**Hand-over after the visit to the state medical supply depots**

The depots stack cartons of dressings and fluids by hand, and back injuries are rising. They want a collaborative robot arm with a vacuum gripper, on its own pedestal, that palletizes beside people without a fence. The framework goes to tender. With other customers we plan 1,000 a year.

**Work**
- Cartons of 400 x 300 x 305 mm, up to 10 kg, gripped from above; some have gaps between their flaps.
- Six cartons a minute.
- Reach 1.52 m from the turning axis to the wrist centre.
- Stacks 1.4 m high, pallet included; the farthest carton centre is 1.1 m from the turning axis.
- One carton waits at a known place on the pedestal.

**Limits**
- Floor space 1.2 x 0.6 m, waiting place included. The floor may be drilled.
- Arm up to 60 kg; arm, gripper and pedestal together up to 120 kg, for the depots' lifting tables.
- The arm is wiped and hosed with disinfectant: IP67.
- After a stop or power cut the arm stays where it is and keeps its carton.

**Connections**
- Our existing controller, in its own cabinet: 48 V DC, 380 W, a two-channel stop circuit, one hybrid cable with an M23 plug.
- Plant air at 6 bar, 8 mm hose.
- Tool face to ISO 9409-1-50-4-M6, with 24 V, 3 A and four signal wires on M8 sockets; the depots will later fit tools that work sideways.
- The foot must also fit the depots' frames: four M10 on a 170 mm square, two 6 mm pins 186 mm apart.

**Tender points**
- The depots' own technicians must be able to exchange a failed joint on site.
- Price is half the score. Our cost should stay under 15,000 euros without the controller.

**Means**
Our shop turns, mills, grinds, folds, welds, paints and assembles electronics. Regular suppliers offer forgings, stampings, extrusions, sand, die and investment castings, moulded plastics and rubber, printed parts, gears, springs and cut sheet.

# The design

**What the stack asks of the arm**

The gripper adds about 3 kg to the 10 kg carton, so the drives must carry 13 kg. At full stretch the tool face is 1.48 m from the shoulder axis: 13 x 9.81 x 1.48 = 189 Nm. The links add about as much again, and I estimate 386 Nm in all. The elbow sees about 158 Nm.

The top layer decides the height of the stand. With the gripper pointing down, its foam is 178.5 mm below axis 5. On the floor, with the shoulder at 400 mm, the arm could place a carton top at 1.4 m only out to about 0.9 m. A 500 mm pedestal raises the shoulder to 900 mm and the reach at that height to 1.4 m. A carton can then pass 30 mm over a finished fourth layer at 1.1 m, with axis 5 at 113 degrees.

**Six axes, with the shoulder set forward**

A four-axis palletizer would be simpler, but it keeps its tool pointing down, and the depots want to fit tools that work sideways. I choose six turning axes. The shoulder stands 150 mm ahead of axis 1, the lower arm is 707 mm long and the wrist lies 637 mm along the forearm. With offsets of 110 and 80 mm, the wrist centre reaches 150 + 707 + 665 = 1,522 mm.

The alternative is a shoulder above axis 1 and a longer arm. The tool end alone would then add 13 x 9.81 x 0.15 = 19 Nm, and 405 Nm is more than the 400 Nm drive gives continuously. The lower arm lies beside the shoulder and elbow, so the forearm can fold past it.

**Three joint units instead of six**

Six tailored joints would save some mass, but they would mean six sets of tooling and spares. The price aim decides for three sizes: large on axes 1 and 2, medium on 3, small on 4 to 6. Each unit is screwed in as a whole, so a technician can exchange it.

Each has a frameless 48 V motor, a strain wave gear, a crossed roller bearing and a spring-applied brake. At 75 % efficiency:

- Large: 3.4 Nm x 160 gives 408 Nm, rated at 400, against 386. At 100:1 it would give only 255 Nm.
- Medium: 1.4 x 160 gives 168 Nm, against 158.
- Small: 0.54 x 100 gives 41 Nm, rated at 38, against an estimated 20.

Peak torques are 600, 250 and 70 Nm. The brakes hold 672, 288 and 70 Nm at the output, all above the weight. Axis 1 turns at 120 degrees/s, so its motor runs at 3,200 rpm.

The forearm puts about 130 Nm of tilting moment on axis 4. A second bearing, 65 x 85 x 10 mm, shares it with the small unit's rollers.

**Feeling a person**

Motor current would be the cheapest measure of contact, but gear friction hides small forces. Each unit therefore has a spoked steel torque sensor between gear and link. Its rim passes tilting moments straight through, and only the eight spokes carry the torque. In the large one each spoke is 8 x 2 mm: 400 / (8 x 0.0366) = 1,366 N, or 85 MPa mean shear. Two gauge bridges and two encoders feed two processors, and either can stop the joint.

**Links and their processes**

Steel links with the same walls would break the 60 kg limit. Links milled from solid would turn most of each block into chips, against the cost aim. At 1,000 a year, A356 castings with 5 to 7 mm walls suit both. Most are cast in gravity dies round sand cores, which need wide mouths to hold them; the joint bores and hatches provide these. The lower arm, 858 mm long, is too long for the foundry's dies and is cast in sand. The swing is split across its leaning neck, so each half has an open end for its core and for machining.

Motor cases and bearing caps are turned from 6061, shafts and sensors from 42CrMo4. The hatch covers are moulded in PC-ABS with draft and screw bosses. Inner lids and bearing carriers are cut from aluminium sheet.

**Gripping a carton with gaps**

Side clamps need room between cartons that the stack doesn't have. A few large cups would lose much of their grip over a flap gap. I use foam with 36 cells of 22 mm, each behind a 1.6 mm orifice that throttles it when it lies open. At 0.3 bar they hold 13,685 mm² x 0.03 = 410 N, four times the carton's weight. Two ejectors on the gripper make the vacuum.

The supply valve is open without current, so the suction outlasts a stop, and a power cut while the plant air lasts. In the pedestal the valve would need a second cable from the controller. On the gripper its 0.27 kg would take about 4 of the 14 Nm that axis 2 has to spare, and 2 of axis 3's 10. I therefore put it on the outside of the controller's cabinet, past which the plant's air hose is led. It is delivered loose and isn't drawn.

**A stand that doesn't tip**

At full sideways stretch the arm and load pull with more than 440 Nm. Standing free, the pedestal would resist with 117 x 9.81 x 0.245 = 281 Nm, so eight M12 anchors hold it down. At rest four of them share at least (440 - 281) / 0.467 = 340 N; the pull in an emergency stop has still to be calculated. Its sides and ends are folded S235 sheet. The 20 mm top is aluminium: in steel it would weigh about 37 kg more and push the total to about 144 kg. The M10 base bolts reach 15.5 mm into its threads.

A tray with two raised edges locates the waiting carton. It overhangs the pedestal, which keeps the stand itself narrow.

**Wires inside, air outside**

A chain of sixteen wires runs through the hollow shafts of axes 1 to 5, and seven wires go on through axis 6 to the tool sockets. There are plugs at every joint so that a unit can come out. The 8 A supply is split over two pins. An 8 mm hose inside the wrist's 14 mm bore would leave only 6 mm beside it for wires and plugs. The air therefore runs outside in a 26 mm conduit, which slides through a bush in the pedestal's top; its slack hangs in a loop below. A worn hose can be changed without opening the arm's seals, though one end of the pedestal has to come off.

**Building and servicing it**

Each unit is built and wired on the bench, then screwed into its housing. Swing foot and base go together first. The base is bolted to the pedestal, and swing head, lower arm, elbow, forearm, wrist and flanges follow. On axes 2 to 5 the sensor is screwed on from inside the neighbouring link, through hatches that later give access for exchange. On axis 1 this is done from under the base, and on axis 6 from the front, before the tool flange goes on. Covers, gripper and hose come last.

**Check against the brief**

Two changes required below are not yet in the model: it still has the hose on its tightly bending path, and it lacks the tank in the plant's air line.

- Carton of 10 kg: to be confirmed by weighing links and gripper; by calculation the drives carry it with the gripper pointing down, as it stacks. Axes 2 and 3 have only 14 and 10 Nm of continuous margin at full stretch. A carton held out sideways there would add about 10 x 9.81 x 0.21 = 21 Nm and exceed both, and axis 5's 38 Nm as well. For sideways tools, load and overhang must therefore be limited; the limits have to be worked out and put to the depots.
- Cartons with gaps between their flaps: to be tested.
- Work beside people without a fence: to be tested, by measuring contact forces.
- Reach: met, 1,522 mm.
- Stack of 1.4 m at 1.1 m: met for reach; paths round the stack are to be tested.
- Six a minute: to be tested. A 180 degree swing takes 1.5 s at full speed, but contact limits may slow it, and the hose from the cabinet must empty before a carton is let go.
- Waiting carton: met, with axis 3 at 78 degrees, 2 short of its limit in this cell.
- Floor space: met, about 1,025 x 515 mm over tray, feet and air inlet.
- Mass: met, arm 51 of 60 kg, total 107 of 120 kg; gripper and pedestal are estimates.
- IP67 for the arm: to be tested. Covers, or the lids under them, have O-rings or a gasket, and turning seams have lip seals; the four plugs in the swing rely on their squeezed skirts. Disinfectant: not shown; the depots must name theirs, and the arm's paint, plastics and rubbers be tried in it.
- Holding after a stop or power cut: met for the arm, by its brakes, but missed for the carton. The valve keeps the suction only while the plant air lasts; if the air fails too, the carton drops. Before release a tank of about 500 l behind a check valve must therefore be added in the plant's air line, ahead of the valve and away from the pedestal: I estimate 200 l/min for the two ejectors and five minutes to take the carton off, and from 6 to 4 bar each litre of tank gives 2. Its place is to be agreed with the depots, and the ejectors' draw to be measured.
- 48 V: met. 380 W: to be tested, and missed in a lift at full stretch and full speed, where axis 2 alone takes 386 Nm x 2.09 rad/s = 808 W. The controller must slow such lifts.
- Stop circuit: met, two channels to each drive board. Air: met, 6 bar by an 8 mm push-in inlet. Tool face: met, four M6 on a 50 mm circle, 31.5 mm recess, 6 mm pin hole. Sockets: met, 24 V, 3 A and four signals on two M8. Foot: met, four 11 mm holes on a 170 mm square, pins 186 mm apart.
- One controller cable: met. Only the hybrid cable runs from the controller to the arm; the air valve's short lead stays at the cabinet.
- Joint exchange: provided for; to be tested with the depots' technicians. For axis 1 the arm must first come off its pedestal.
- Cost: not costed; before the tender, parts and shop hours must be added up against the 15,000 euros. The three shared units, cast links and folded pedestal serve it.

The pedestal and the gripper cost movement. In this cell axis 2 is kept from -60 to 95 degrees, axis 3 from -180 to 80 and axis 5 from -105 to 125. Near those ends the hose bends more tightly than is usual, so its life is to be tested. A burst would drop the carton, so the hose must keep the bend radius its maker allows, and its present path misses that. Before release a new path, with its length and its holders, has to be worked out through all the arm's movements. Narrower limits alone won't do: the waiting carton takes axis 3 to 78 degrees, and the top layer takes axis 5 to 113.

design.py (build123d, millimetres) builds the pieces and their assembly, and ends with product, the parts list, where each made piece names the folder of its shop programs. Its other words: bodies: what moves as one, the first standing still; joins: how the copies of a body hold; joints: a tree, each at 0 in the pose drawn; couples: gears, screws, belts and cables; order: each copy with the way it comes from, and how far; show: about six seconds of the product at work; stands: false if it is held, hung or bolted down; mounted: what a wall, door or bench holds; limbs: a latch, tab or flap that bends as part of its piece; yearly: how many are made in a year; spec: the ratings, loads, sizes and flows of such a product; drives: what moves each axis; tools: tool points with their payload; unit: two parts of one bought reducer or screw; harnesses: wires and cables with their ends, holds and runs, cut to length; tolerances: datums, sizes and fits that matter, by piece. Part 1 of 5:

FILE: design.py
"""Six-axis collaborative arm, 10 kg at 1.52 m, with a foam vacuum gripper for palletizing."""
import math
from bisect import bisect
from collections import defaultdict, namedtuple
from dataclasses import dataclass
from functools import cache
from itertools import accumulate

from build123d import *


# ---------------------------------------------------------------- axes
SHOULDER_AHEAD, SHOULDER_HEIGHT = 150, 400
ARM_LENGTH = 707
ELBOW_OFFSET, FOREARM_LENGTH = 110, 637
WRIST_OFFSET, FLANGE_REACH = 80, 101
POSE = {1: -62, 2: 1.7, 3: 22.7, 4: 0, 5: 65.6, 6: 30}
RANGES = {1: (-270, 270), 2: (-180, 180), 3: (-225, 85), 4: (-180, 180), 5: (-180, 180), 6: (-270, 270)}
SPEEDS = {1: 120, 2: 120, 3: 125, 4: 200, 5: 200, 6: 200}

# ---------------------------------------------------------------- sizes that all links share
SEAM = 1  # gap between two links that turn on each other
PILOT_DEPTH = 3
PLAY, EASY_PLAY = 0.04, 0.14  # taken off a spigot that centres, and off one that has a dowel or an O-ring to help it
LEAD_IN, EDGE_BREAK = 0.5, 0.3
STOCK = 2  # left on a casting for machining
DRAFT = 1.2
COVER_WALL, COVER_GAP = 2.5, 0.4
PRINT = 30  # how far a core stands out of its casting
CORD, GROOVE_WIDTH, GROOVE_DEPTH = 2, 2.65, 1.6  # O-ring and its groove to ISO 3601
THIN_CORD, THIN_DEPTH = 1.5, 1.2  # the same in the light ring and behind each gear
DOWEL, DOWEL_LENGTH = 3, 8  # ISO 2338
LID, STIFF_LID, BRACKET = 2.28, 4.76, 1.21  # sheet thicknesses
GASKET, GASKET_FITTED = 2, 1.6
DECK = 10  # wall that a cover's screws go into
TIE_MOUNT, TIE_MOUNT_FLOOR = (9, 14, 7), 2  # a screw-on saddle for a cable tie

# ---------------------------------------------------------------- base
BASE_SIDE, BASE_PLATE, BASE_CORNER, BASE_HEIGHT = 200, 18, 12, 212
BASE_OUTLINE = [(95, 22), (90.5, 135), (88, 160), (84, 185), (82, BASE_HEIGHT)]  # radius, height
BASE_BOLT_PITCH, BASE_BOLT_SEAT = 170, 17
BASE_PIN_Y = 93
BASE_OPENING, BASE_COVER_D, BASE_COVER_DEPTH, BASE_COVER_PCD = 140, 172, 6, 162
BASE_WALL = 7
RATING_PLATE, RATING_PLATE_Z, RATING_PLATE_T = (82, 80), 92, 0.3
SOCKET_X, SOCKET_Z, SOCKET_PAD = -101, 25, 46
SOCKET_BORE, SOCKET_PITCH, SOCKET_SEAL = 20, 30, 26  # M23 flange receptacle

# ---------------------------------------------------------------- pedestal: in the base's frame, with z = 0 on its top
PEDESTAL_WIDTH, PEDESTAL_AHEAD = 390, 575
PEDESTAL_LENGTH, PEDESTAL_HEIGHT, TOP_THICKNESS, TOP_CORNER = 950, 500, 20, 2
SIDE_SHEET, SIDE_BEND, SIDE_FOOT = 3.04, 4, 50  # thickness, inside radius, and the flange that stands on the floor
END_SHEET, END_BEND, END_FLANGE, END_GAP = 1.9, 2, 38, 1
SHEET_CORNER, PANEL_HOLE = 2, 7  # the holes for M6 are coarse, to ISO 273
TOP_SCREWS_X, END_SCREWS_Z = (-455, -190, 0, 190, 455), (60, 340)  # from the pedestal's middle; above the floor
ANCHORS_X, ANCHOR_D, ANCHOR_OUT = (-420, -140, 140, 420), 13.5, 27  # for M12 floor anchors
SPARE_HOLES = [(x, y) for x in (-35, 0, 35) for y in (-152, 152)]  # M6, for the cell's accessories
TRAY, TRAY_CORNER_AT, TRAY_SHEET, TRAY_BEND, TRAY_RELIEF = (345, 470, 50), (635, -200), 3.42, 4, 9  # the corner in which a carton waits
TRAY_SCREWS = [(x, y) for x in (330, 540) for y in (-140, 140)]
BUSH_AT, BUSH_BORE, BUSH_SEAT, BUSH_BRIM, BUSH_LIP = (-165, 60), 60, 84, (88, 2), 10  # the conduit slides through it
BUSH_BARB, BUSH_LAND, BUSH_LEAD, BUSH_END_PLAY = 0.4, 0.7, 2, 0.3  # its barb snaps out under the top
BUSH_SLIT = 4  # lets the bush close while the barb passes
CLIP_AT, CLIP_WIDTH, CLIP_BAND, CLIP_EAR = (-120, -80), 15, 1.5, 23  # holds the conduit's end
AIR_INLET_AT = (-92, 465)  # in the pedestal's back: aside, and above the floor

# ---------------------------------------------------------------- swing
SWING_LEAN, NECK_LENGTH = 34, 130
FOOT_R, NECK_R, SWING_R = 81.5, 78, 82
SWING_WALL = 7
NECK_BORE, NECK_PILOT, NECK_PCD, NECK_FLANGE, NECK_SEAL = 100, 108, 122, 14, 142
FOOT_FLANGE, SCREW_WAY = 17, 19  # thread for the neck's M10 screws, and the cored way for their heads
INSERT_D, INSERT_DEPTH, INSERT_BORE, INSERT_ANGLE = 28, 3, 24, 34.5  # flush plugs in the holes through which those screws go in
INSERT_LAND, INSERT_BARB, INSERT_SKIRT = 2.5, 0.7, 4.2  # the skirt's barb snaps behind the hole's land and ends 0.8 short of the gear
BARREL_RIM = 108  # from the arm's middle plane to the seams of axes 2 and 3

# ---------------------------------------------------------------- lower arm: X along it, Z outward
ARM_R, BOSS_INSET = (82, 69), 1.8
ARM_FACE = BARREL_RIM + SEAM
ARM_BACK, ARM_PARTING, ARM_DECK, ARM_FRONT = 112, 163, 165, 183
ARM_EDGE, ARM_FRONT_DRAFT, ARM_BLEND = 14, 1.5, 90
ARM_WALL = 6
ARM_WAIST = [(0, 1), (0.25, 0.97), (0.5, 0.89), (0.7, 0.77), (0.86, 0.61), (0.96, 0.44), (1, 0.27)]  # share of depth, of width
ARM_SEAMS = (120, 613)
ARM_COVER_SCREWS = ([(-75, 0), (101, 72), (101, -72)], [(769, 0), (630, 63), (630, -63)])
ARM_PADS = [(174, 49), (174, -49), (559, 40), (559, -40)]  # tapped seats for accessories
ARM_PAD_D, ARM_PAD_DEPTH = 18, 2.5
ARM_OPENINGS = (110, 86)
ARM_TIE_X = 40

# ---------------------------------------------------------------- elbow: X forward, Z toward axis 4
ELBOW_R, ELBOW_FACE = 70, 95
ELBOW_WALL = 6
ELBOW_NECK = [((104, 160), (104, 60), 50), ((88, 160), (92, 60), 50), ((52, 155), (83, 55), 51), ((16, 134), (77, 45), 52),
              ((-14, 93), (71, 27), 54), ((-34, 60), (60, 5), 55), ((-50, 28), (48, -20), 55)]  # back, throat, half width
ELBOW_DECK_AT, ELBOW_DECK_SLOPE, ELBOW_STEP = (4, 60), 52, 16
ELBOW_OPENING_X, ELBOW_OPENING = 65, (80, 62)
ELBOW_COVER_SCREWS = [(27, 36), (27, -36), (116, 0)]
ELBOW_PLUG_AT, ELBOW_PLUG_SEAT = (77, 122), 47

# ---------------------------------------------------------------- forearm: X along axis 4, from axis 3
CONE_R, CONE_END = (50, 54), 260
FOREARM_SPIGOT, FOREARM_SPIGOT_LENGTH, FOREARM_BORE = 94, 14, 64
FOREARM_FLANGE, FOREARM_PCD, FOREARM_SEAL, FOREARM_GAP = 8, 75, 86, 0.2  # the spigot's end is clamped to a flange, so the seam stays open
HUB_LENGTH, HUB_SPIGOT, SUPPORT_BEARING = 18, 2, (65, 85, 10)  # the second bearing of axis 4, a 6813
FOREARM_TIE_AT = (498, 73)
FOREARM_SCREW_X = 252
FOREARM_WALL = 5
FOREARM_END_R = 52
FOREARM_ROWS = [(262, -44, 50, -51, 42, 2.1, 0), (300, -39, 58, -57, 40, 2.2, 0), (345, -24, 74, -59, 40, 2.3, 0),
                (400, 8, 93, -57, 41, 2.5, 0), (455, 48, 103, -53, 43, 3, 0), (500, 62, 105, -52, 45, 3.6, 0),
                (570, 62, 105, -52, 49, 4, 0), (620, 62, 105, -52, 52, 4, 0), (FOREARM_LENGTH + FOREARM_END_R, 62, 105, -52, 52, 4, 0)]
FOREARM_DECK = 91
FOREARM_SCREW_TOP, SUNK_HEAD = 53.3, 9  # ISO 10642 M4: they keep the cone's rim on the spigot
Hatch = namedtuple("Hatch", "start end centre opening screws")
FOREARM_HATCHES = (Hatch(470, 556, 513, 50, [(480, 27), (480, -27), (546, 27), (546, -27)]),
                   Hatch(590, 720, FOREARM_LENGTH, 66, [(600, 33), (600, -33), (669, 31), (669, -31)]))

# ---------------------------------------------------------------- wrist: X along axis 6, Y along axis 5
WRIST_R, WRIST_RIM = 51, 58
HAND_R, HAND_RIM, HAND_BACK = 52, 64, -93
WRIST_WALL = 6
LIGHT_HEIGHT, CAP_HEIGHT, CAP_EDGE, CAP_PCD = 15, 13, 8, 91
LIGHT_WALL, LIGHT_SEAL, CAP_SCREW_SEAL = 3.2, 100, 3.5  # the last two are bores of O-rings
BUTTON_D, BUTTON_PITCH, BUTTON_BOARD_D, HAND_OPENING = 20, 40, 72, 74
FLANGE_DISC, FLANGE_HUB = (102, 5), (72, 21)  # diameter, height
TOOL_D, TOOL_PCD, TOOL_RECESS, TOOL_PIN = 63, 50, 31.5, 6  # ISO 9409-1-50-4-M6
TOOL_CLOCK, TOOL_SCREW_PCD, TOOL_SOCKET_Z, TOOL_SOCKET_SEAT = -112.5, 52, 10.5, 35

# Round covers over the drive boards: radius of the barrel, of its rounded end, place of the seam, height, opening, screw circle
Dome = namedtuple("Dome", "r edge seam height opening pcd")
SWING_DOME = Dome(SWING_R, 36, 98, 14, 120, 133)
ELBOW_DOME = Dome(68.5, 36, 80, 14, 94, 106)
WRIST_DOME = Dome(48.8, 9, 106, 12, 78, 88)

# ---------------------------------------------------------------- gripper, carton and hose
ADAPTER_D, ADAPTER_HEIGHT, ADAPTER_VENT = 64, 15, 5
BLOCK = (100, 104, 40)
EJECTOR = (57, 74, 38)
PLATE, PLATE_CORNER = (300, 140, 11), 8
FOAM_THICKNESS, ORIFICE_SHEET = 10, 1.52
CELL_PITCH, CELL_COUNT, CELL_D, ORIFICE_D = 30, (9, 4), 22, 1.6  # suction cells
CHANNEL_WIDTH, CHANNEL_DEPTH, PORT_X, PORT_D = 12, 5.5, 30, 10
FITTING_AT, FITTING_D, FITTING_HEIGHT, FITTING_TURN = (-39, 29), 20, 26, 250
SWITCH_AT, SWITCH_BODY = (-PORT_X, -41), (16, 22)  # vacuum switch
SENSE_DEPTH = 12  # from the block's top to the plugged way that leads to it
CARTON, CARTON_WALL = (400, 300, 305), 2
STRAP_WIDTH, STRAP_THICKNESS = 18, 1.5
ARM_STRAP_X, FOREARM_STRAP_X, WRIST_STRAP_X = 452, 409, 573
BUCKLE, BUCKLE_Y, BUCKLE_BAR, STRAP_END = (22, 26, 4), 22, 2.5, 78  # on the arm strap, whose end is turned back through it
CONDUIT_D, CONDUIT_BORE, HOSE_D = 26, 19, 8
SLIDE_BORE, SLIDE_D, SLIDE_LENGTH, SLIDE_LIP = 36, 52, 30, 3.5  # the ring on the arm strap, in which the conduit runs loose


# ---------------------------------------------------------------- joint units
@dataclass(frozen=True)
class Unit:
    """One size of joint unit. Z points to the output; z = 0 is the housing's shoulder."""
    name: str
    gear: int  # catalogue size of the cup-type strain wave gear
    ratio: int
    rated: int  # Nm that motor and gear give without end
    peak: int  # Nm that they give for starting and stopping
    gear_d: float
    gear_h: float
    ring_h: float  # top of the crossed roller bearing's outer ring above the case
    tooth_h: float
    spline_d: float
    flex_d: float
    pilot_d: float  # bore that centres the cup on the torque sensor's hub
    hub_d: float
    hub_pcd: float
    hub_screw: int
    hub_screws: int
    mount_pcd: float
    out_pcd: float  # between the bearing's inner ring and the torque sensor's rim
    link_pcd: float  # between torque sensor and link
    mount_screw: int
    screw: int  # on the output side
    screws: int
    flange_t: float
    case_d: float
    stator_d: float
    stator_l: float
    rotor_d: float
    shaft_d: float
    tube_d: float
    tube_bore: float
    lead_notch: float
    lead_angles: tuple  # where the motor's leads leave the cap, and where the thermistor's plug stands
    pole: float  # width of the encoder rings' poles
    brake_d: float
    brake_l: float
    board_d: float
    post_pcd: float
    sensor_d: float
    sensor_neck: tuple  # outside, inside
    sensor_steps: tuple  # foot, neck, head
    spoke: tuple  # width, thickness
    window: tuple  # between two spokes: width, and the circle through its two centres
    shoulder_t: float
    link_t: float
    link_bore: float
    seal_d: float


# All sizes of the three units
LARGE = Unit("Large", gear=40, ratio=160, rated=400, peak=600, gear_d=148, gear_h=60, ring_h=39, tooth_h=17, spline_d=119, flex_d=102,
             pilot_d=40, hub_d=64, hub_pcd=52, hub_screw=6, hub_screws=14, mount_pcd=139, out_pcd=100, link_pcd=100, mount_screw=5, screw=5, screws=16,
             flange_t=7, case_d=114, stator_d=94, stator_l=38, rotor_d=58, shaft_d=35, tube_d=26, tube_bore=22, lead_notch=8.5, lead_angles=(45, 20),
             pole=2, brake_d=71, brake_l=21, board_d=112, post_pcd=80, sensor_d=120, sensor_neck=(89, 81), sensor_steps=(5, 6, 9), spoke=(8, 2), window=(6.5, 73.2),
             shoulder_t=12, link_t=9, link_bore=68, seal_d=152)
MEDIUM = Unit("Medium", gear=32, ratio=160, rated=168, peak=250, gear_d=118, gear_h=51, ring_h=35, tooth_h=14, spline_d=95, flex_d=82,
              pilot_d=32, hub_d=51, hub_pcd=42, hub_screw=5, hub_screws=12, mount_pcd=110, out_pcd=77, link_pcd=77, mount_screw=4, screw=4, screws=16,
              flange_t=6, case_d=92, stator_d=76, stator_l=28, rotor_d=47, shaft_d=35, tube_d=26, tube_bore=22, lead_notch=7, lead_angles=(90, 58),
              pole=2, brake_d=71, brake_l=21, board_d=90, post_pcd=80, sensor_d=93, sensor_neck=(68, 63), sensor_steps=(4, 5, 7), spoke=(6, 1.4), window=(4.5, 57.4),
              shoulder_t=12, link_t=10, link_bore=60, seal_d=124)
SMALL = Unit("Small", gear=20, ratio=100, rated=38, peak=70, gear_d=80, gear_h=32, ring_h=26, tooth_h=10, spline_d=64, flex_d=51,
             pilot_d=20, hub_d=32, hub_pcd=26, hub_screw=3, hub_screws=12, mount_pcd=74, out_pcd=54, link_pcd=52, mount_screw=3, screw=4, screws=8,
             flange_t=5, case_d=66, stator_d=50, stator_l=22, rotor_d=33, shaft_d=25, tube_d=18, tube_bore=14, lead_notch=5.5, lead_angles=(90, 58),
             pole=1.5, brake_d=48, brake_l=16, board_d=64.5, post_pcd=56, sensor_d=67, sensor_neck=(46, 42), sensor_steps=(4, 4, 5), spoke=(3.2, 1), window=(3.7, 37.2),
             shoulder_t=10, link_t=7, link_bore=42, seal_d=90)
MOUNT_SCREWS = 12
SPOKES, SENSOR_SPIGOT, SENSOR_HUB, SENSOR_PILOT = 8, 1.5, 6, 3  # how far the torque sensor's rim and hub reach into the bearing, and its pilot into the cup
CUP_WALL, CUP_BOSS, GEAR_SPIGOT = 0.5, 1.5, 1  # the boss stands so far into the cup, and the circular spline into the bearing's outer ring
SINK_WIDTH, SINK_ASIDE, SINK_SHELF, SINK_FOOT = 36, 4, (23, 38), (36.5, 52)  # heat sink of the large unit; shelf and foot from the axis
SINK_SCREWS, SINK_SEAT, SINK_STEP = [(-8, 42), (8, 42)], 17, 4.5  # the step clears the pins of the motor's plug
GAP_PAD, GAP_PAD_FITTED = 1.5, 1.2
BOARD_NOTCH = 9  # in the rim of the large unit's drive board, for the motor's leads
PEG_AT, PEG_D = (-8.2, 50.8), 1.8  # in that board, for the peg of the Mega-Fit header
BEARING_RISE, BEARING_WIDTH = 12, 7  # 6805 and 6807: outside less bore, and width
RETAINER_GROOVES = {24: (22.9, 1.3), 34: (32.3, 1.6)}  # by shaft: root and width to DIN 471
RETAINERS = {24: (2.4, 1.2), 34: (3.2, 1.5)}  # by shaft: radial wall and thickness of a spiral ring for that groove
SEAL_RISE, SEAL_WIDTH = 6, 4  # the shaft seal's outside less the bearings' bore, and its width
CAP_T, CAP_SPIGOT, CAP_PLAY, SEAT_WALL = 7, 3.5, 0.08, 3.2
SPRING_ROOM, SPRING_STRIP, SPRING_WAVES = 1.5, 0.4, 3  # wave spring behind the rear bearing, 3 high when free
AIR_GAP, FLAT_DEPTH, BRIM, EAR = 0.4, 0.8, 3, 2
BOARD_T, SENSOR_BOARD_T, FOIL, ENCODER_ROOM = 1.6, 1, 0.2, 11
ENCODER_HEAD, ENCODER_AIR = 0.9, 0.5  # height of a read head, and the air to its ring, which is set with a feeler gauge
ENCODER_GAP = ENCODER_HEAD + ENCODER_AIR
POLE_PAIRS, NONIUS_STEP = 32, {1.5: 3.6, 2: 4}  # iC-MU150 and iC-MU200: by pole width, how far the nonius track lies inside the master track
MOTOR_RING, OUTPUT_RING, RING_SCREW = 8, 6, 2.7  # heights, and the set screw's distance from a ring's back
CARRIER_T, TUBE_BEARING_WIDTH, NECK_FILLET = 4.76, 4, 1
LIP_GROOVE, LIP_PRESS = (3.4, 2), 0.5  # width and depth, and how far the lip is bent back
TUBE_PRESS, CAM_PRESS = 0.04, 0.04  # interference of the cable tube and of the wave generator
BRACKET_WIDTH, BRACKET_HEIGHT, BRACKET_ASIDE, BRACKET_POST, TIE_HEIGHT = 7, 13, 2.8, 8, 9
MOTOR_PLUG, BRAKE_LEAD = 90, 270  # angles of the motor's and the brake's plug on the drive board
POWER_PLUG, DATA_PLUG, GAUGE_PLUG, LOCAL_PLUG, BUTTON_PLUG = 188, 151, 217, 300, 30  # and of the others
RING_KEY_WAY = 65  # on the large unit the output ring's set screw is reached between the motor's leads and their plug
POWER_NETS = ["+48V", "+48V", "GND", "GND", "FREE", "FE", "USER_24V", "USER_0V"]  # by pin
DATA_NETS = ["STOP_A", "USER_1", "USER_2", "BUS_A", "BUS_B", "USER_3", "USER_4", "STOP_B"]
BUS_NETS = POWER_NETS + DATA_NETS
MOTOR_NETS = {u: [f"PHASE_{phase}" for phase in pins] for u, pins in ((LARGE, "UVWUVW"), (MEDIUM, "UUVVWW"), (SMALL, "UUVVWW"))}
SENSOR_NETS = ["SCL", "+3V3", "SDA", "GND", "SDA_B", "+3V3_B", "SCL_B"]
BUTTON_NETS = ["+12V", "GND", "+3V3", "KEY_1", "KEY_2", "LIGHT", "BUS_A", "BUS_B"]
Levels = namedtuple("Levels", "top rim gear nose cam front bearing stator case_end cap_end brake_end shaft_end board carrier")


def levels(u):
    """Where the parts of a unit lie along its axis. The wave generator sits on the shaft from cam to nose."""
    gear, front = u.flange_t + u.gear_h, u.flange_t + BRIM
    top, bearing = gear + sum(u.sensor_steps), front - SEAL_WIDTH - 2
    cam, stator = front + 2, bearing - BEARING_WIDTH - 2
    case_end = stator - u.stator_l - 7
    brake_end = case_end - CAP_T - u.brake_l
    board = brake_end - ENCODER_ROOM
    return Levels(top, top - PILOT_DEPTH - SEAM, gear, cam + u.tooth_h - 3, cam, front, bearing, stator, case_end, case_end - CAP_T, brake_end,
                  board + 4, board, board - BOARD_T - BRACKET_POST)


# ================================================================ shapes that many pieces use
def sin(degrees):
    return math.sin(math.radians(degrees))


def cos(degrees):
    return math.cos(math.radians(degrees))


def tan(degrees):
    return math.tan(math.radians(degrees))


def polar(radius, degrees):
    return radius * cos(degrees), radius * sin(degrees)


def circle_of(pcd, count, first=0):
    return [polar(pcd / 2, first + 360 * k / count) for k in range(count)]


def corners_of(length, width):
    return [(sx * length / 2, sy * width / 2) for sx, sy in ((1, 1), (-1, 1), (-1, -1), (1, -1))]


def behind(plane, distance=0):
    """The plane that lies that far behind another and looks the other way."""
    return Plane(plane.origin - plane.z_dir * distance, plane.x_dir, -plane.z_dir)


def spun(plane, degrees):
    """The plane turned about its own normal."""
    return Plane(plane.origin, plane.x_dir * cos(degrees) + plane.y_dir * sin(degrees), plane.z_dir)


UP = (Align.CENTER, Align.CENTER, Align.MIN)
DOWN = (Align.CENTER, Align.CENTER, Align.MAX)
ALONG_X = Plane.YZ
ALONG_Y = Plane((0, 0, 0), (1, 0, 0), (0, 1, 0))


def half_section(points):
    """Half section of a round piece from corners (radius, z). A third value is a chamfer there or, if negative, a fillet."""
    with BuildSketch() as sketch:
        with BuildLine():
            Polyline([p[:2] for p in points], close=True)
        make_face()
        for r, z, edge in (p for p in points if len(p) == 3):
            corner = sketch.vertices().sort_by_distance((r, z, 0))[0]
            chamfer(corner, edge) if edge > 0 else fillet(corner, -edge)
    return sketch.face()


def turned(points, at=Plane.XY):
    """A solid of revolution about the normal of a plane."""
    with BuildPart() as part:
        revolve(Plane.XZ * half_section(points), Axis.Z)
    return at * part.solid()


def ring_section(bore, outside, low, high):
    return [(bore / 2, low), (outside / 2, low), (outside / 2, high), (bore / 2, high)]


def rod(d, low, high, at=Plane.XY):
    return Solid.make_cylinder(d / 2, high - low, at.offset(low))


def slab(x0, x1, z0, z1, at=Plane.XY, half=120, draft=0):
    """A block across a link; draft leans its two ends inward."""
    lean = (z1 - z0) * tan(draft)
    side = Wire.make_polygon([(x0, -half, z0), (x1, -half, z0), (x1 - lean, -half, z1), (x0 + lean, -half, z1)])
    return at * Solid.extrude(Face(side), (0, 2 * half, 0))


def blended(first, second, radius):
    """Two bodies as one, with a fillet where they meet."""
    whole = first.fuse(second)
    shells = first.shell(), second.shell()
    return whole.solid().fillet(radius, [e for e in whole.edges() if all(s.distance_to(e @ 0.4) < 1e-3 for s in shells)])


def section(x, y0, y1, z0, z1, n, mid, slope):
    """The outline across X at x: y0 to y1 wide at height mid, z0 to z1 high; n: 2 an ellipse, 4 nearly square; slope is the draft."""
    y, half, edges = (y0 + y1) / 2, (y1 - y0) / 2, []
    for high in (z1 - mid, z0 - mid):
        lean = min(slope * abs(high), 0.6 * half)
        turns = [k * math.pi / 400 for k in range(401)]
        rise = [abs(math.sin(t)) ** (2 / n) if 0 < k < 400 else 0 for k, t in enumerate(turns)]
        fine = [Vector(x, y + (half - lean * r) * math.copysign(abs(math.cos(t)) ** (2 / n), math.cos(t)), mid + high * r) for t, r in zip(turns, rise)]
        run = [0, *accumulate((b - a).length for a, b in zip(fine, fine[1:]))]
        spots = [(bisect(run, s := run[-1] * k / 12) - 1, s) for k in range(1, 12)]
        points = [fine[0], *(fine[i] + (fine[i + 1] - fine[i]) * ((s - run[i]) / (run[i + 1] - run[i])) for i, s in spots), fine[-1]]
        ways = [Vector(0, -lean, way * high).normalized() * (run[-1] / 12) for way in (1, -1)]
        edges.append(Edge.make_spline(points, ways, parameters=list(range(13)), scale=False))
    return Wire(edges)


def barrel_end(row, radius):
    """Rows that close a body's far end with a barrel about Y."""
    x, y0, y1, z0, z1, n, mid = row
    y, rows = (y0 + y1) / 2, []
    for f in (1, 0.99, 0.97, 0.93, 0.87, 0.8, 0.7, 0.6, 0.5, 0.4, 0.3, 0.2, 0.12):
        fy = 1 - (1 - f) ** 3 * 0.7
        rows.append((x - radius * (1 - math.sqrt(1 - f * f)), y + (y0 - y) * fy, y + (y1 - y) * fy, z0 * f, z1 * f, n, mid))
    return rows


def even(rows, count=34):
    """Rows at even steps, on curves that pass through the given ones and never overshoot them."""
    steps = [math.hypot(b[0] - a[0], max(abs(v - u) for u, v in zip(a[1:5], b[1:5]))) for a, b in zip(rows, rows[1:])]
    rates = [[(v - u) / h for u, v in zip(a, b)] for a, b, h in zip(rows, rows[1:], steps)]
    slopes = [rates[0], *([2 * p * q / (p + q) if p * q > 0 else 0 for p, q in zip(a, b)] for a, b in zip(rates, rates[1:])), rates[-1]]
    out = []
    for i in range(count):
        s, k = i * sum(steps) / (count - 1), 0
        while k < len(steps) - 1 and s > steps[k]:
            s, k = s - steps[k], k + 1
        t, h = s / steps[k], steps[k]
        out.append([(1 + 2 * t) * (1 - t) ** 2 * a + t * (1 - t) ** 2 * h * p + t * t * (3 - 2 * t) * b + t * t * (t - 1) * h * q
                    for a, b, p, q in zip(rows[k], rows[k + 1], slopes[k], slopes[k + 1])])
    return out


def body(rows, end_radius, wall=0):
    """A smooth solid along X through rows (x, y0, y1, z0, z1, n, mid) with a round far end; with wall, the room inside it."""
    def slope(some, k, i):
        a, b = some[max(k - 1, 0)], some[min(k + 1, len(some) - 1)]
        return (b[i] - a[i]) / (b[0] - a[0])

    rows = [(r[0], *(r[i] + wall * math.hypot(1, slope(rows, k, i)) * (1 if i % 2 else -1) for i in range(1, 5)), *r[5:]) for k, r in enumerate(rows)]
    rows = even(rows[:-1] + barrel_end((rows[-1][0] - wall, *rows[-1][1:]), end_radius - wall))
    steep = [min(math.hypot(1, max(abs(slope(rows, k, 1)), abs(slope(rows, k, 2)))), 4) for k in range(len(rows))]
    return Solid.make_loft([section(*r, tan(1.5) * s) for r, s in zip(rows, steep)])


# ================================================================ machined features
# Each starts on a plane whose normal points out of the metal.
Cut = namedtuple("Cut", "kind plane points d depth inner pitch", defaults=[0, 0])
PITCH = {3: 0.5, 4: 0.7, 5: 0.8, 6: 1, 9.73: 0.907, 10: 1.5}  # 9.73 is G1/8
FINE_PITCH = 0.75  # M10 x 0.75 of the tool sockets
CENTRE = [(0, 0)]
BACK_FACE_HEIGHT = 6


def bore(plane, d, depth, cored=0):
    return Cut("bore", plane, CENTRE, d, depth, cored)


def seat(plane, d, depth, cored=0):
    """An H7 bore with a lead-in."""
    return Cut("seat", plane, CENTRE, d, depth, cored)


def groove(plane, d, width=GROOVE_WIDTH, depth=GROOVE_DEPTH):
    return Cut("groove", plane, CENTRE, d + width, depth, d - width)


def back_face(plane, d, depth, through):
    """The far side of a flange, faced through its bore."""
    return Cut("back", plane, CENTRE, d, depth, through)


def holes(plane, points, d, depth):
    return Cut("drill", plane, points, d, depth)


def counterbores(plane, points, d, depth):
    return Cut("flat", plane, points, d, depth)


def countersinks(plane, points, d):
    """90 degrees, with the diameter d on the plane."""
    return Cut("sink", plane, points, d, d / 2)


def tapped(plane, points, d, depth, pitch=None):
    return Cut("tap", plane, points, d, depth, pitch=pitch or PITCH[d])


def reamed(plane, points, d, depth, to_floor=False):
    return Cut("ream", plane, points, d, depth, d * to_floor)


def slot(plane, ends, width, depth):
    return Cut("slot", plane, ends, width, depth)


def clearance(screw):
    return {3: 3.4, 4: 4.5, 5: 5.5, 6: 6.6, 10: 11}[screw]


def pilot_hole(cut):
    """Diameter and depth of the drilled hole under a feature."""
    if cut.kind == "tap":
        return round(cut.d - cut.pitch, 1), cut.depth + 2 * cut.pitch
    return (cut.d - 0.2, cut.depth + (not cut.inner)) if cut.kind == "ream" else (cut.d, cut.depth)


def removed_by(*cuts):
    """The solids that machined features take away."""
    solids = []
    for cut in cuts:
        r, low = cut.d / 2, -cut.depth
        if cut.kind == "slot":
            a, b = (Vector(*p) for p in cut.points)
            with BuildSketch() as outline:
                SlotCenterPoint((a + b) / 2, b, cut.d)
            solids.append(cut.plane * Solid.extrude(outline.face(), (0, 0, low)))
            continue
        if cut.kind in ("drill", "tap", "ream"):
            d, depth = (cut.d, cut.depth) if cut.inner else pilot_hole(cut)
            full = [] if d == cut.d else [(r, low), (d / 2, low)]
            shape = [(0, 0), (r, 0), *full, (d / 2, -depth), (0, -depth - d / 2 * tan(20))]
        elif cut.kind == "seat":
            shape = [(0, LEAD_IN), (r + 2 * LEAD_IN, LEAD_IN), (r, -LEAD_IN), (r, low), (0, low)]
        elif cut.kind == "sink":
            shape = [(0, 1), (r + 1, 1), (0, low)]
        elif cut.kind == "back":
            shape = ring_section(0, cut.d, low - BACK_FACE_HEIGHT, low)
        else:
            shape = ring_section(cut.inner if cut.kind == "groove" else 0, cut.d, low, 0)
        tool = turned(shape)
        solids += [cut.plane.location * Pos(*p) * tool for p in cut.points]
    return solids


def moved_to(plane, x, y=0):
    """The plane with its origin at one of its own points."""
    return Plane(plane.from_local_coords((x, y, 0)), plane.x_dir, plane.z_dir)


def grooves_of(grooves, outside, at=Plane.XY):
    """Rings that turned grooves (root diameter, low side, width, and a radius if the corners have one) take away."""
    return [turned([(root / 2, low, *corner), (outside / 2 + 1, low), (outside / 2 + 1, low + width), (root / 2, low + width, *corner)], at)
            for root, low, width, *radius in grooves for corner in [[-r for r in radius]]]


# ================================================================ the skin of each link
@cache
def base_skin():
    foot, *flank, rim = BASE_OUTLINE
    with BuildPart() as part:
        with BuildSketch():
            RectangleRounded(BASE_SIDE, BASE_SIDE, BASE_CORNER)
        extrude(amount=BASE_PLATE, taper=2)
        with BuildSketch(Plane.XZ):
            with BuildLine():
                wall = Line(foot, flank[0])
                Spline(*flank, rim, tangents=[wall % 1, (-tan(2), 1)])
                Polyline(rim, (0, BASE_HEIGHT), (0, BASE_PLATE), (foot[0] + 3.5, BASE_PLATE))
                TangentArc(foot, (foot[0] + 3.5, BASE_PLATE), tangent=-(wall % 0))
            make_face()
        revolve(axis=Axis.Z)
        with BuildSketch(), Locations((SOCKET_X - STOCK - 1 + SOCKET_PAD / 2, 0)):
            RectangleRounded(SOCKET_PAD, SOCKET_PAD, 4)
        extrude(amount=SOCKET_Z + SOCKET_PAD / 2, taper=2)
    return part.solid()


FOOT_FACE = BASE_HEIGHT + SEAM
BEND_R = (SHOULDER_AHEAD - NECK_LENGTH * cos(SWING_LEAN)) / (1 - sin(SWING_LEAN))
BEND_START = SHOULDER_HEIGHT - NECK_LENGTH * sin(SWING_LEAN) - BEND_R * cos(SWING_LEAN) - FOOT_FACE
FOOT_END = Plane((SHOULDER_AHEAD, 0, SHOULDER_HEIGHT - FOOT_FACE), (0, 1, 0), (cos(SWING_LEAN), 0, sin(SWING_LEAN))).offset(-NECK_LENGTH)


@cache
def swing_foot_skin(wall=0):
    with BuildPart() as part:
        with BuildSketch(Plane.XZ):
            with BuildLine():
                Polyline((NECK_R - wall, BEND_START), (0, BEND_START), (0, 0), (FOOT_R - wall, 0))
                TangentArc((NECK_R - wall, BEND_START), (FOOT_R - wall, 0), tangent=(0, -1))
            make_face()
        revolve(axis=Axis.Z)
        revolve(part.faces().sort_by(Axis.Z)[-1], Axis((BEND_R, 0, BEND_START), (0, 1, 0)), 90 - SWING_LEAN)
    return part.solid()


@cache
def swing_head_skin():
    end = SWING_DOME.seam + SWING_DOME.height
    barrel = turned([(0, -BARREL_RIM), (SWING_R, -BARREL_RIM), (SWING_R, end, -SWING_DOME.edge), (0, end)], ALONG_Y)
    return blended(barrel, rod(2 * NECK_R, -NECK_LENGTH, 0, spun(ALONG_X, 180)), 8)


def arm_outline(z, inset, waist=1):
    """The lower arm's outline at one depth: two round ends and the flanks between them, drawn in to a waist."""
    big, small = (r - inset for r in ARM_R)
    lean = math.degrees(math.asin((big - small) / ARM_LENGTH))

    def half_width(x):
        flank, least = (big - x * sin(lean)) / cos(lean), ARM_WAIST[-1][1]
        r, away = (big, x) if x < ARM_LENGTH / 2 else (small, ARM_LENGTH - x)
        reach = math.sqrt((r + ARM_BLEND) ** 2 - (least * r + ARM_BLEND) ** 2)
        if away < reach * r / (r + ARM_BLEND):
            back = math.sqrt(r * r - away * away)
        else:
            back = least * r + ARM_BLEND - math.sqrt(ARM_BLEND ** 2 - max(reach - away, 0) ** 2)
        return flank * (1 - (1 - back / r) * (1 - waist) / (1 - least))

    near = [15, 30, 45, 60, 78, 100, 124, 150, 180, 220, 280]
    xs = [big * sin(lean), *near, *(ARM_LENGTH - x for x in near[::-1]), ARM_LENGTH + small * sin(lean)]
    ys = [big * cos(lean), *map(half_width, xs[1:-1]), small * cos(lean)]
    left, right = ([Vector(x, side * y, z) for x, y in zip(xs, ys)] for side in (1, -1))
    steps = list(range(len(xs)))

    def round_end(x, r, middle, half):
        angles = [middle - half + 2 * half * k / steps[-1] for k in steps]
        ways = [Vector(polar(r * math.radians(2 * half / steps[-1]), a + 90)) for a in (angles[0], angles[-1])]
        return Edge.make_spline([Vector(x, 0, z) + Vector(polar(r, a)) for a in angles], ways, parameters=steps, scale=False)

    return Wire([Edge.make_spline(right, parameters=steps), round_end(ARM_LENGTH, small, 0, 90 - lean),
                 Edge.make_spline(left[::-1], parameters=steps), round_end(0, big, 180, 90 + lean)])


@cache
def arm_front(wall=0):
    """The flat outer side of the lower arm, of which its covers are part."""
    height, edge = ARM_FRONT - ARM_PARTING - wall, ARM_EDGE - wall
    return Solid.make_loft([arm_outline(ARM_PARTING + height * sin(t) / sin(84), wall + edge * (1 - cos(t)) + height * sin(t) * tan(ARM_FRONT_DRAFT)) for t in range(0, 85, 21)])


@cache
def arm_skin(wall=0):
    depth = ARM_PARTING - ARM_BACK - wall
    with BuildPart() as part:
        add(Solid.make_loft([arm_outline(ARM_PARTING - share * depth, wall + share * depth * tan(DRAFT), waist) for share, waist in ARM_WAIST]))
        add(arm_front(wall))
    return part.solid()


def oval(half_width, half_height):
    def half(start):
        points = [Vector(half_width * cos(t), half_height * sin(t)) for t in range(start, start + 181, 20)]
        ways = [Vector(-sin(t) * half_width * math.radians(20), 0) for t in (start, start + 180)]
        return Edge.make_spline(points, ways, parameters=list(range(len(points))), scale=False)

    return Wire([half(-90), half(90)])


@cache
def elbow_neck(wall=0):
    sections = []
    for back, throat, half_width in ELBOW_NECK:
        a, b = Vector(back[0], 0, back[1]), Vector(throat[0], 0, throat[1])
        sections.append(Plane((a + b) / 2, (0, 1, 0), Vector(0, 1, 0).cross(a - b)) * oval(half_width - wall, (a - b).length / 2 - wall))
    return Solid.make_loft(sections)


@cache
def elbow_skin():
    end = ELBOW_DOME.seam + ELBOW_DOME.height
    barrel = [(0, -BARREL_RIM), (ELBOW_R - BARREL_RIM * tan(DRAFT), -BARREL_RIM), (ELBOW_R, 0, -60), (ELBOW_R - end * tan(DRAFT), end, -ELBOW_DOME.edge), (0, end)]
    return blended(turned(barrel, spun(ALONG_Y, 90)), elbow_neck(), 8)


HAND_AXIS = Plane((0, 0, WRIST_OFFSET), (0, 0, 1), (1, 0, 0))


@cache
def wrist_skin():
    seam = WRIST_DOME.seam
    barrel = [(0, -seam), (WRIST_DOME.r, -seam), (WRIST_R, 0, -60), (WRIST_R - WRIST_RIM * tan(DRAFT), WRIST_RIM), (0, WRIST_RIM)]
    return blended(turned(barrel, spun(ALONG_Y, 90)), rod(2 * HAND_R, HAND_BACK, HAND_RIM, HAND_AXIS), 8)


AXIS_5 = Plane((FOREARM_LENGTH, 0, 0), (1, 0, 0), (0, 1, 0))


@cache
def forearm_blade(wall=0):
    return body(FOREARM_ROWS, FOREARM_END_R, wall)


@cache
def forearm_skin():
    collar = [(0, CONE_END), (CONE_R[1], CONE_END), (CONE_R[1], CONE_END + 9, -6), (0, CONE_END + 14)]
    with BuildPart() as part:
        add(forearm_blade())
        add(turned(collar, spun(ALONG_X, 120)))
        add(rod(2 * WRIST_DOME.r, WRIST_RIM + SEAM, WRIST_RIM + 24, spun(AXIS_5, 150)))
    return part.solid()


# ================================================================ where the units sit, and what they ask of a casting
def rim_seat(u, origin, x_dir, z_dir):
    """A unit's shoulder plane, from the middle of its housing's rim."""
    return Plane(origin, x_dir, z_dir).offset(-levels(u).rim)


def link_seat(origin, x_dir, z_dir):
    """The plane of a torque sensor's face, from the middle of the link's face."""
    return Plane(origin, x_dir, z_dir).offset(PILOT_DEPTH)


UNITS = {1: LARGE, 2: LARGE, 3: MEDIUM, 4: SMALL, 5: SMALL, 6: SMALL}
# Unit 1 hangs from the swing foot with its gear down in the base, so that all its screws are driven from below
SHOULDERS = {1: Plane((0, 0, 0), (0, -1, 0), (0, 0, -1)),
             2: rim_seat(LARGE, (0, -BARREL_RIM, 0), (0, 0, 1), (0, -1, 0)),
             3: rim_seat(MEDIUM, (0, -BARREL_RIM, 0), (1, 0, 0), (0, -1, 0)),
             4: rim_seat(SMALL, (ELBOW_FACE + SEAM + HUB_LENGTH, 0, 0), (0, 0, 1), (-1, 0, 0)),
             5: rim_seat(SMALL, (0, WRIST_RIM, 0), (-1, 0, 0), (0, 1, 0)),
             6: rim_seat(SMALL, (HAND_RIM, 0, WRIST_OFFSET), (0, -1, 0), (1, 0, 0))}
OUTPUTS = {1: Plane((0, 0, FOOT_FACE - levels(LARGE).top), (1, 0, 0), (0, 0, -1)),
           2: link_seat((0, 0, ARM_FACE), (-1, 0, 0), (0, 0, 1)),
           3: link_seat((ARM_LENGTH, 0, ARM_FACE), (1, 0, 0), (0, 0, 1)),
           4: link_seat((ELBOW_FACE, 0, ELBOW_OFFSET), (0, -1, 0), (-1, 0, 0)),
           5: link_seat((FOREARM_LENGTH, WRIST_RIM + SEAM, 0), (1, 0, 0), (0, 1, 0)),
           6: Plane.XY}


def mount_points(u):
    return circle_of(u.mount_pcd, MOUNT_SCREWS, 180 / MOUNT_SCREWS)


def output_points(u):
    return circle_of(u.link_pcd, u.screws, 180 / u.screws)


def mount_dowel(u):
    return [polar(u.mount_pcd / 2, 90)]


def output_dowel(u, side=1):
    return [polar(u.sensor_d / 2 - DOWEL - 0.7, side * 104 / u.screws)]


def housing_room(axis, rest):
    """The hollow round a unit: the gear's recess, the shoulder, then rest as (radius, depth below the rim)."""
    u = UNITS[axis]
    rim, recess, neck = levels(u).rim, u.gear_d / 2 + 1.5, u.case_d / 2 - STOCK
    rest = [(r, rim - depth, *edge) for r, depth, *edge in rest]
    end = rim + PRINT + HUB_LENGTH * (axis == 4)
    front = [(0, end), (recess, end), (recess, STOCK), (neck, STOCK), (neck, -u.shoulder_t), (rest[0][0], -u.shoulder_t, -3)]
    return turned([*front, *rest, (0, rest[-1][1])], spun(SHOULDERS[axis], 200))


def domed_room(dome, r, length):
    """The end of a hollow at a round cover's opening, that far from the rim."""
    neck = dome.opening / 2 - STOCK
    return [(r, length - DECK - (r - neck) * 0.4, -8), (neck, length - DECK), (neck, length + PRINT)]


def gear_pot(axis, wall):
    """The metal round a unit's gear, which no other hollow may cut."""
    u = UNITS[axis]
    return turned([(0, -u.shoulder_t + 0.5), (u.gear_d / 2 + 1.5 + wall, -u.shoulder_t + 0.5, -2), (u.gear_d / 2 + 1.5 + wall, 90), (0, 90)], spun(SHOULDERS[axis], 200))


def housing_cuts(axis):
    u, shoulder = UNITS[axis], SHOULDERS[axis]
    cored = u.case_d - 2 * STOCK
    front = groove(shoulder, u.seal_d, *LIP_GROOVE) if axis == 1 else bore(shoulder.offset(STOCK), u.gear_d + 1, STOCK, cored)
    return [front, seat(shoulder, u.case_d, u.shoulder_t + 1, cored),
            tapped(shoulder, mount_points(u), u.mount_screw, u.shoulder_t + 2), reamed(shoulder, mount_dowel(u), DOWEL, DOWEL_LENGTH / 2, to_floor=axis > 1)]


def link_cuts(axis):
    u, floor, face = UNITS[axis], behind(OUTPUTS[axis]), behind(OUTPUTS[axis], PILOT_DEPTH)
    cored = u.link_bore - 2 * STOCK
    front = bore(face.offset(STOCK), u.sensor_d + 8, STOCK, cored) if axis == 1 else groove(face, u.seal_d, *LIP_GROOVE)
    return [front, seat(face, SUPPORT_BEARING[0] if axis == 4 else u.sensor_d, PILOT_DEPTH, cored), bore(floor, u.link_bore, u.link_t + STOCK + 1, cored),
            back_face(floor, u.link_pcd + 13, u.link_t, u.link_bore), holes(floor, output_points(u), clearance(u.screw), u.link_t + 1),
            reamed(floor, output_dowel(u, -1), DOWEL, DOWEL_LENGTH / 2 + 0.3), tapped(floor, [(u.post_pcd / 2, 0)], 3, u.link_t + 1.5)]


def dome_plane(dome, side=1):
    return Plane((0, side * dome.seam, 0), (1, 0, 0), (0, side, 0))


def dome_cuts(dome, side=1):
    face = dome_plane(dome, side)
    return [seat(face, dome.opening, DECK + 3, dome.opening - 2 * STOCK), tapped(face, circle_of(dome.pcd, 4, 45), 3, 6.5)]


# ================================================================ castings
BASE_UNDERSIDE = behind(Plane.XY)
SOCKET_FACE = Plane((SOCKET_X, 0, SOCKET_Z), (0, -1, 0), (-1, 0, 0))
BASE_BOLTS = corners_of(BASE_BOLT_PITCH, BASE_BOLT_PITCH)
BASE_SEAL = BASE_OPENING + 8
BASE_CUTS = [bore(BASE_UNDERSIDE, BASE_COVER_D, BASE_COVER_DEPTH, BASE_OPENING), groove(BASE_UNDERSIDE.offset(-BASE_COVER_DEPTH), BASE_SEAL),
             tapped(BASE_UNDERSIDE.offset(-BASE_COVER_DEPTH), circle_of(BASE_COVER_PCD, 6, 30), 4, 7.5), holes(BASE_UNDERSIDE, BASE_BOLTS, clearance(10), BASE_PLATE + 1),
             reamed(BASE_UNDERSIDE, [(0, BASE_PIN_Y)], 6, 12), slot(BASE_UNDERSIDE, [(0, -BASE_PIN_Y + 1), (0, -BASE_PIN_Y - 1)], 6, 12),
             *link_cuts(1), counterbores(Plane.XY.offset(BASE_PLATE), BASE_BOLTS, 24, BASE_PLATE - BASE_BOLT_SEAT),
             counterbores(SOCKET_FACE, CENTRE, SOCKET_BORE, 33), groove(SOCKET_FACE, SOCKET_SEAL), tapped(SOCKET_FACE, corners_of(SOCKET_PITCH, SOCKET_PITCH), 3, 7)]


@cache
def base_room():
    """Two hollows with a deck between them, which carries the torque sensor of axis 1."""
    mouth, neck, (low, high) = LARGE.gear_d / 2 + 1.5, LARGE.link_bore / 2 - STOCK, (r - BASE_WALL for r, _ in BASE_OUTLINE[:2])
    over, under = OUTPUTS[1].origin.Z + PILOT_DEPTH + STOCK, OUTPUTS[1].origin.Z - LARGE.link_t - STOCK
    return turned([(0, BASE_HEIGHT + PRINT), (mouth, BASE_HEIGHT + PRINT), (mouth, BASE_HEIGHT - 20), (high, over, -5), (neck, over), (neck, under), (high, under, -5),
                   (low, BASE_BOLT_SEAT, -6), (BASE_OPENING / 2, BASE_BOLT_SEAT), (BASE_OPENING / 2, -PRINT), (0, -PRINT)], spun(Plane.XY, 290))


def make_base():
    with BuildPart() as part:
        add(base_skin())
        add(base_room(), mode=Mode.SUBTRACT)
        add(rod(100, 0, 10, SOCKET_FACE), mode=Mode.SUBTRACT)
        add(removed_by(*BASE_CUTS), mode=Mode.SUBTRACT)
    return part.part


NECK_SCREWS, NECK_DOWEL = circle_of(NECK_PCD, 4, 45), [(NECK_PCD / 2, 0)]
SWING_FOOT_CUTS = [*housing_cuts(1), seat(FOOT_END, NECK_PILOT, PILOT_DEPTH, NECK_BORE), groove(FOOT_END, NECK_SEAL),
                   tapped(FOOT_END, NECK_SCREWS, 10, FOOT_FLANGE + 3), reamed(FOOT_END, NECK_DOWEL, DOWEL, DOWEL_LENGTH / 2)]


@cache
def swing_foot_room():
    with BuildPart() as room:
        add(swing_foot_skin(SWING_WALL))
        add([rod(170, -5, LARGE.shoulder_t), rod(170, -FOOT_FLANGE, 5, FOOT_END)], mode=Mode.SUBTRACT)
        add([rod(LARGE.case_d - 2 * STOCK, -PRINT, LARGE.shoulder_t + 2), rod(NECK_BORE, -FOOT_FLANGE - 1, PRINT, FOOT_END)])
    return room.solid()


def make_swing_foot():
    with BuildPart() as part:
        add(swing_foot_skin())
        add(swing_foot_room(), mode=Mode.SUBTRACT)
        add(removed_by(*SWING_FOOT_CUTS), mode=Mode.SUBTRACT)
    return part.part


NECK_FACE = behind(ALONG_X, NECK_LENGTH)
NECK_SPIGOT = PILOT_DEPTH - 0.5
INSERT_SEATS = [Plane((0, y, 0), (0, 1, 0), (cos(INSERT_ANGLE), 0, math.copysign(sin(INSERT_ANGLE), z))).offset(SWING_R - INSERT_DEPTH) for y, z in NECK_SCREWS]

SWING_HEAD_CUTS = [*housing_cuts(2), *dome_cuts(SWING_DOME),
                   *(cut for plane in INSERT_SEATS for cut in (bore(plane.offset(INSERT_DEPTH + 1), INSERT_D, INSERT_DEPTH + 1), bore(plane, INSERT_BORE, SWING_WALL),
                                                               back_face(plane, INSERT_BORE + 2 * INSERT_BARB + 1, INSERT_LAND, INSERT_BORE))),
                   bore(NECK_FACE.offset(NECK_SPIGOT), NECK_BORE, NECK_SPIGOT + NECK_FLANGE + STOCK + 1, NECK_BORE - 2 * STOCK),
                   back_face(NECK_FACE, NECK_PCD + 17, NECK_FLANGE, NECK_BORE), holes(NECK_FACE, NECK_SCREWS, clearance(10), NECK_FLANGE + 1),
                   reamed(NECK_FACE, NECK_DOWEL, DOWEL, DOWEL_LENGTH / 2 + 0.5)]


@cache
def swing_head_room():
    flange = -NECK_LENGTH + NECK_FLANGE + STOCK
    with BuildPart() as room:
        add(turned([(0, -NECK_LENGTH - PRINT), (NECK_BORE / 2 - STOCK, -NECK_LENGTH - PRINT), (NECK_BORE / 2 - STOCK, flange),
                    (NECK_R - SWING_WALL, flange, -2), (NECK_R - SWING_WALL, -75, -30), (50, -30), (0, -30)], spun(ALONG_X, 180)))
        add(gear_pot(2, 6), mode=Mode.SUBTRACT)
        add([rod(SCREW_WAY, flange + 10, -40, moved_to(ALONG_X, *p)) for p in NECK_SCREWS])
        add(housing_room(2, domed_room(SWING_DOME, SWING_R - SWING_WALL, BARREL_RIM + SWING_DOME.seam)))
    return room.solid()


def make_swing_head():
    with BuildPart() as part:
        add(swing_head_skin())
        add(rod(2 * SWING_R, 0, 20, dome_plane(SWING_DOME)), mode=Mode.SUBTRACT)
        add(turned([(0, 0), ((NECK_PILOT - EASY_PLAY) / 2, 0), ((NECK_PILOT - EASY_PLAY) / 2, NECK_SPIGOT, LEAD_IN), (0, NECK_SPIGOT)], NECK_FACE))
        add(swing_head_room(), mode=Mode.SUBTRACT)
        add(removed_by(*SWING_HEAD_CUTS), mode=Mode.SUBTRACT)
    return part.part


ARM_DECK_PLANE = Plane.XY.offset(ARM_DECK)
ARM_HATCH_PLANES = (ARM_DECK_PLANE, moved_to(ARM_DECK_PLANE, ARM_LENGTH))
ARM_STEPS = ((-120, ARM_SEAMS[0]), (ARM_SEAMS[1], ARM_LENGTH + 120))
SEAL_LAND, LID_SCREW_LAND, LID_LAND = 7, 19, 27  # diameters beyond an opening's
LOWER_ARM_CUTS = [*link_cuts(2), *link_cuts(3), tapped(behind(OUTPUTS[2]), [(-ARM_TIE_X, 0)], 3, LARGE.link_t + 1.5), counterbores(Plane.XY.offset(ARM_FRONT), ARM_PADS, ARM_PAD_D, ARM_PAD_DEPTH),
                  tapped(Plane.XY.offset(ARM_FRONT - ARM_PAD_DEPTH), ARM_PADS, 4, 6), tapped(ARM_DECK_PLANE, sum(ARM_COVER_SCREWS, []), 3, 6.5),
                  *(cut for plane, d in zip(ARM_HATCH_PLANES, ARM_OPENINGS)
                    for cut in (groove(plane, d + SEAL_LAND), tapped(plane, circle_of(d + LID_SCREW_LAND, 4, 45), 3, 7)))]


@cache
def lower_arm_room():
    with BuildPart() as room:
        add(arm_skin(ARM_WALL))
        add([slab(x0 - ARM_WALL, x1 + ARM_WALL, ARM_DECK - DECK, 200) for x0, x1 in ARM_STEPS], mode=Mode.SUBTRACT)
        for axis, plane, opening in zip((2, 3), ARM_HATCH_PLANES, ARM_OPENINGS):
            u, floor = UNITS[axis], UNITS[axis].link_t + STOCK
            add(slab(-110, u.sensor_d / 2 + 40, -5, floor, spun(OUTPUTS[axis], 180), draft=60), mode=Mode.SUBTRACT)
            add([rod(u.link_bore - 2 * STOCK, -PRINT, floor + 2, OUTPUTS[axis]), rod(opening, -DECK - 2, PRINT, plane)])
        with Locations([(x, y, ARM_FRONT) for x, y in ARM_PADS]):
            Cone(5.5, 12, 13, align=DOWN, mode=Mode.SUBTRACT)
    return room.solid()


def arm_bosses(stock=0):
    """The two round faces that meet the swing and the elbow."""
    return [turned([(0, -stock), (r - BOSS_INSET - stock * tan(3), -stock), (r - 1.5, 5), (0, 5)], OUTPUTS[axis].offset(-PILOT_DEPTH)) for axis, r in zip((2, 3), ARM_R)]


def make_lower_arm():
    with BuildPart() as part:
        add(arm_skin())
        add(arm_bosses())
        add([slab(x0, x1, ARM_DECK, 200) for x0, x1 in ARM_STEPS], mode=Mode.SUBTRACT)
        add(lower_arm_room(), mode=Mode.SUBTRACT)
        add(removed_by(*LOWER_ARM_CUTS), mode=Mode.SUBTRACT)
    return part.part


ELBOW_DECK = Plane((ELBOW_DECK_AT[0], 0, ELBOW_DECK_AT[1]), (cos(ELBOW_DECK_SLOPE), 0, sin(ELBOW_DECK_SLOPE)), (-sin(ELBOW_DECK_SLOPE), 0, cos(ELBOW_DECK_SLOPE)))
ELBOW_HATCH = moved_to(ELBOW_DECK, ELBOW_OPENING_X)
ELBOW_LID_SCREWS = corners_of(56, 57)
ELBOW_PLUGS = [Plane((ELBOW_PLUG_AT[0], side * ELBOW_PLUG_SEAT, ELBOW_PLUG_AT[1]), (1, 0, 0), (0, side, 0)) for side in (-1, 1)]
ELBOW_CUTS = [*housing_cuts(3), *dome_cuts(ELBOW_DOME), *link_cuts(4), tapped(ELBOW_DECK, ELBOW_COVER_SCREWS, 3, 6.5), tapped(ELBOW_HATCH, ELBOW_LID_SCREWS, 3, 6.5),
              *(cut for plane in ELBOW_PLUGS for cut in (counterbores(plane.offset(4), CENTRE, 6, 4), tapped(plane, CENTRE, 4, 7)))]


@cache
def elbow_room():
    flange = SMALL.link_t + STOCK
    with BuildPart() as room:
        add(elbow_neck(ELBOW_WALL))
        add([gear_pot(3, 6), rod(120, -30, flange, OUTPUTS[4]), slab(ELBOW_STEP - ELBOW_WALL, 200, -DECK, 60, ELBOW_DECK)], mode=Mode.SUBTRACT)
        add([turned([(0, -12), (4.5, -12, -2), (7.5, 3), (0, 3)], plane) for plane in ELBOW_PLUGS], mode=Mode.SUBTRACT)  # bosses keep the plugs' holes blind
        add(housing_room(3, domed_room(ELBOW_DOME, ELBOW_DOME.r - ELBOW_WALL, BARREL_RIM + ELBOW_DOME.seam)))
        add(rod(SMALL.link_bore - 2 * STOCK, -PRINT, flange + 2, OUTPUTS[4]))
        add(rod(SMALL.link_pcd + 11, flange, 45, OUTPUTS[4]) - slab(0, 200, -3.5, 60, ELBOW_DECK))
        with BuildSketch(ELBOW_HATCH.offset(-DECK - 2)):
            Ellipse(ELBOW_OPENING[0] / 2, ELBOW_OPENING[1] / 2)
        extrude(amount=DECK + PRINT)
    return room.solid()


def make_elbow_housing():
    with BuildPart() as part:
        add(elbow_skin())
        add([rod(2 * ELBOW_R, 0, 20, dome_plane(ELBOW_DOME)), rod(110, 0, 20, behind(OUTPUTS[4], PILOT_DEPTH)), slab(ELBOW_STEP, 200, 0, 60, ELBOW_DECK)], mode=Mode.SUBTRACT)
        add(elbow_room(), mode=Mode.SUBTRACT)
        add(removed_by(*ELBOW_CUTS), mode=Mode.SUBTRACT)
    return part.part


CONE_FACE, CONE_MOUTH = ALONG_X.offset(CONE_END - FOREARM_GAP), behind(ALONG_X, -ELBOW_FACE - SEAM)
CONE_FLANGE = ALONG_X.offset(CONE_END - FOREARM_SPIGOT_LENGTH)
FOREARM_BOLTS, FOREARM_DOWEL = circle_of(FOREARM_PCD, 4, 30) + circle_of(FOREARM_PCD, 4, 60), [(FOREARM_PCD / 2, 0)]
FOREARM_SCREW_PLANES = [Plane((FOREARM_SCREW_X, y, z), (1, 0, 0), (0, y, z)) for y, z in circle_of(2 * FOREARM_SCREW_TOP, 4, 45)]
AXIS_4_HOUSING_CUTS = [seat(CONE_MOUTH, SUPPORT_BEARING[1], SUPPORT_BEARING[2] + 2, SMALL.gear_d + 3), *housing_cuts(4),
                       holes(SHOULDERS[4].offset(STOCK), FOREARM_BOLTS, 7.4, SMALL.shoulder_t + STOCK + 0.5),  # the forearm's screws and their driver pass here
                       seat(CONE_FACE, FOREARM_SPIGOT, FOREARM_SPIGOT_LENGTH - FOREARM_GAP, SMALL.case_d - 2 * STOCK),
                       bore(CONE_FLANGE, SMALL.case_d, FOREARM_FLANGE + STOCK + 1, SMALL.case_d - 2 * STOCK), back_face(CONE_FLANGE, FOREARM_PCD + 9, FOREARM_FLANGE, SMALL.case_d),
                       holes(CONE_FLANGE, FOREARM_BOLTS, clearance(4), FOREARM_FLANGE + 1), reamed(CONE_FLANGE, FOREARM_DOWEL, DOWEL, DOWEL_LENGTH / 2 + 0.5)]
AXIS_4_HOUSING_CROSS_HOLES = [cut for plane in FOREARM_SCREW_PLANES for cut in (countersinks(spun(plane, 90), CENTRE, SUNK_HEAD), holes(spun(plane, 90), CENTRE, clearance(4), 8))]


def axis_4_housing_skin():
    return turned([(0, ELBOW_FACE + SEAM), (CONE_R[0], ELBOW_FACE + SEAM), (CONE_R[1], CONE_END - FOREARM_GAP), (0, CONE_END - FOREARM_GAP)], ALONG_X)
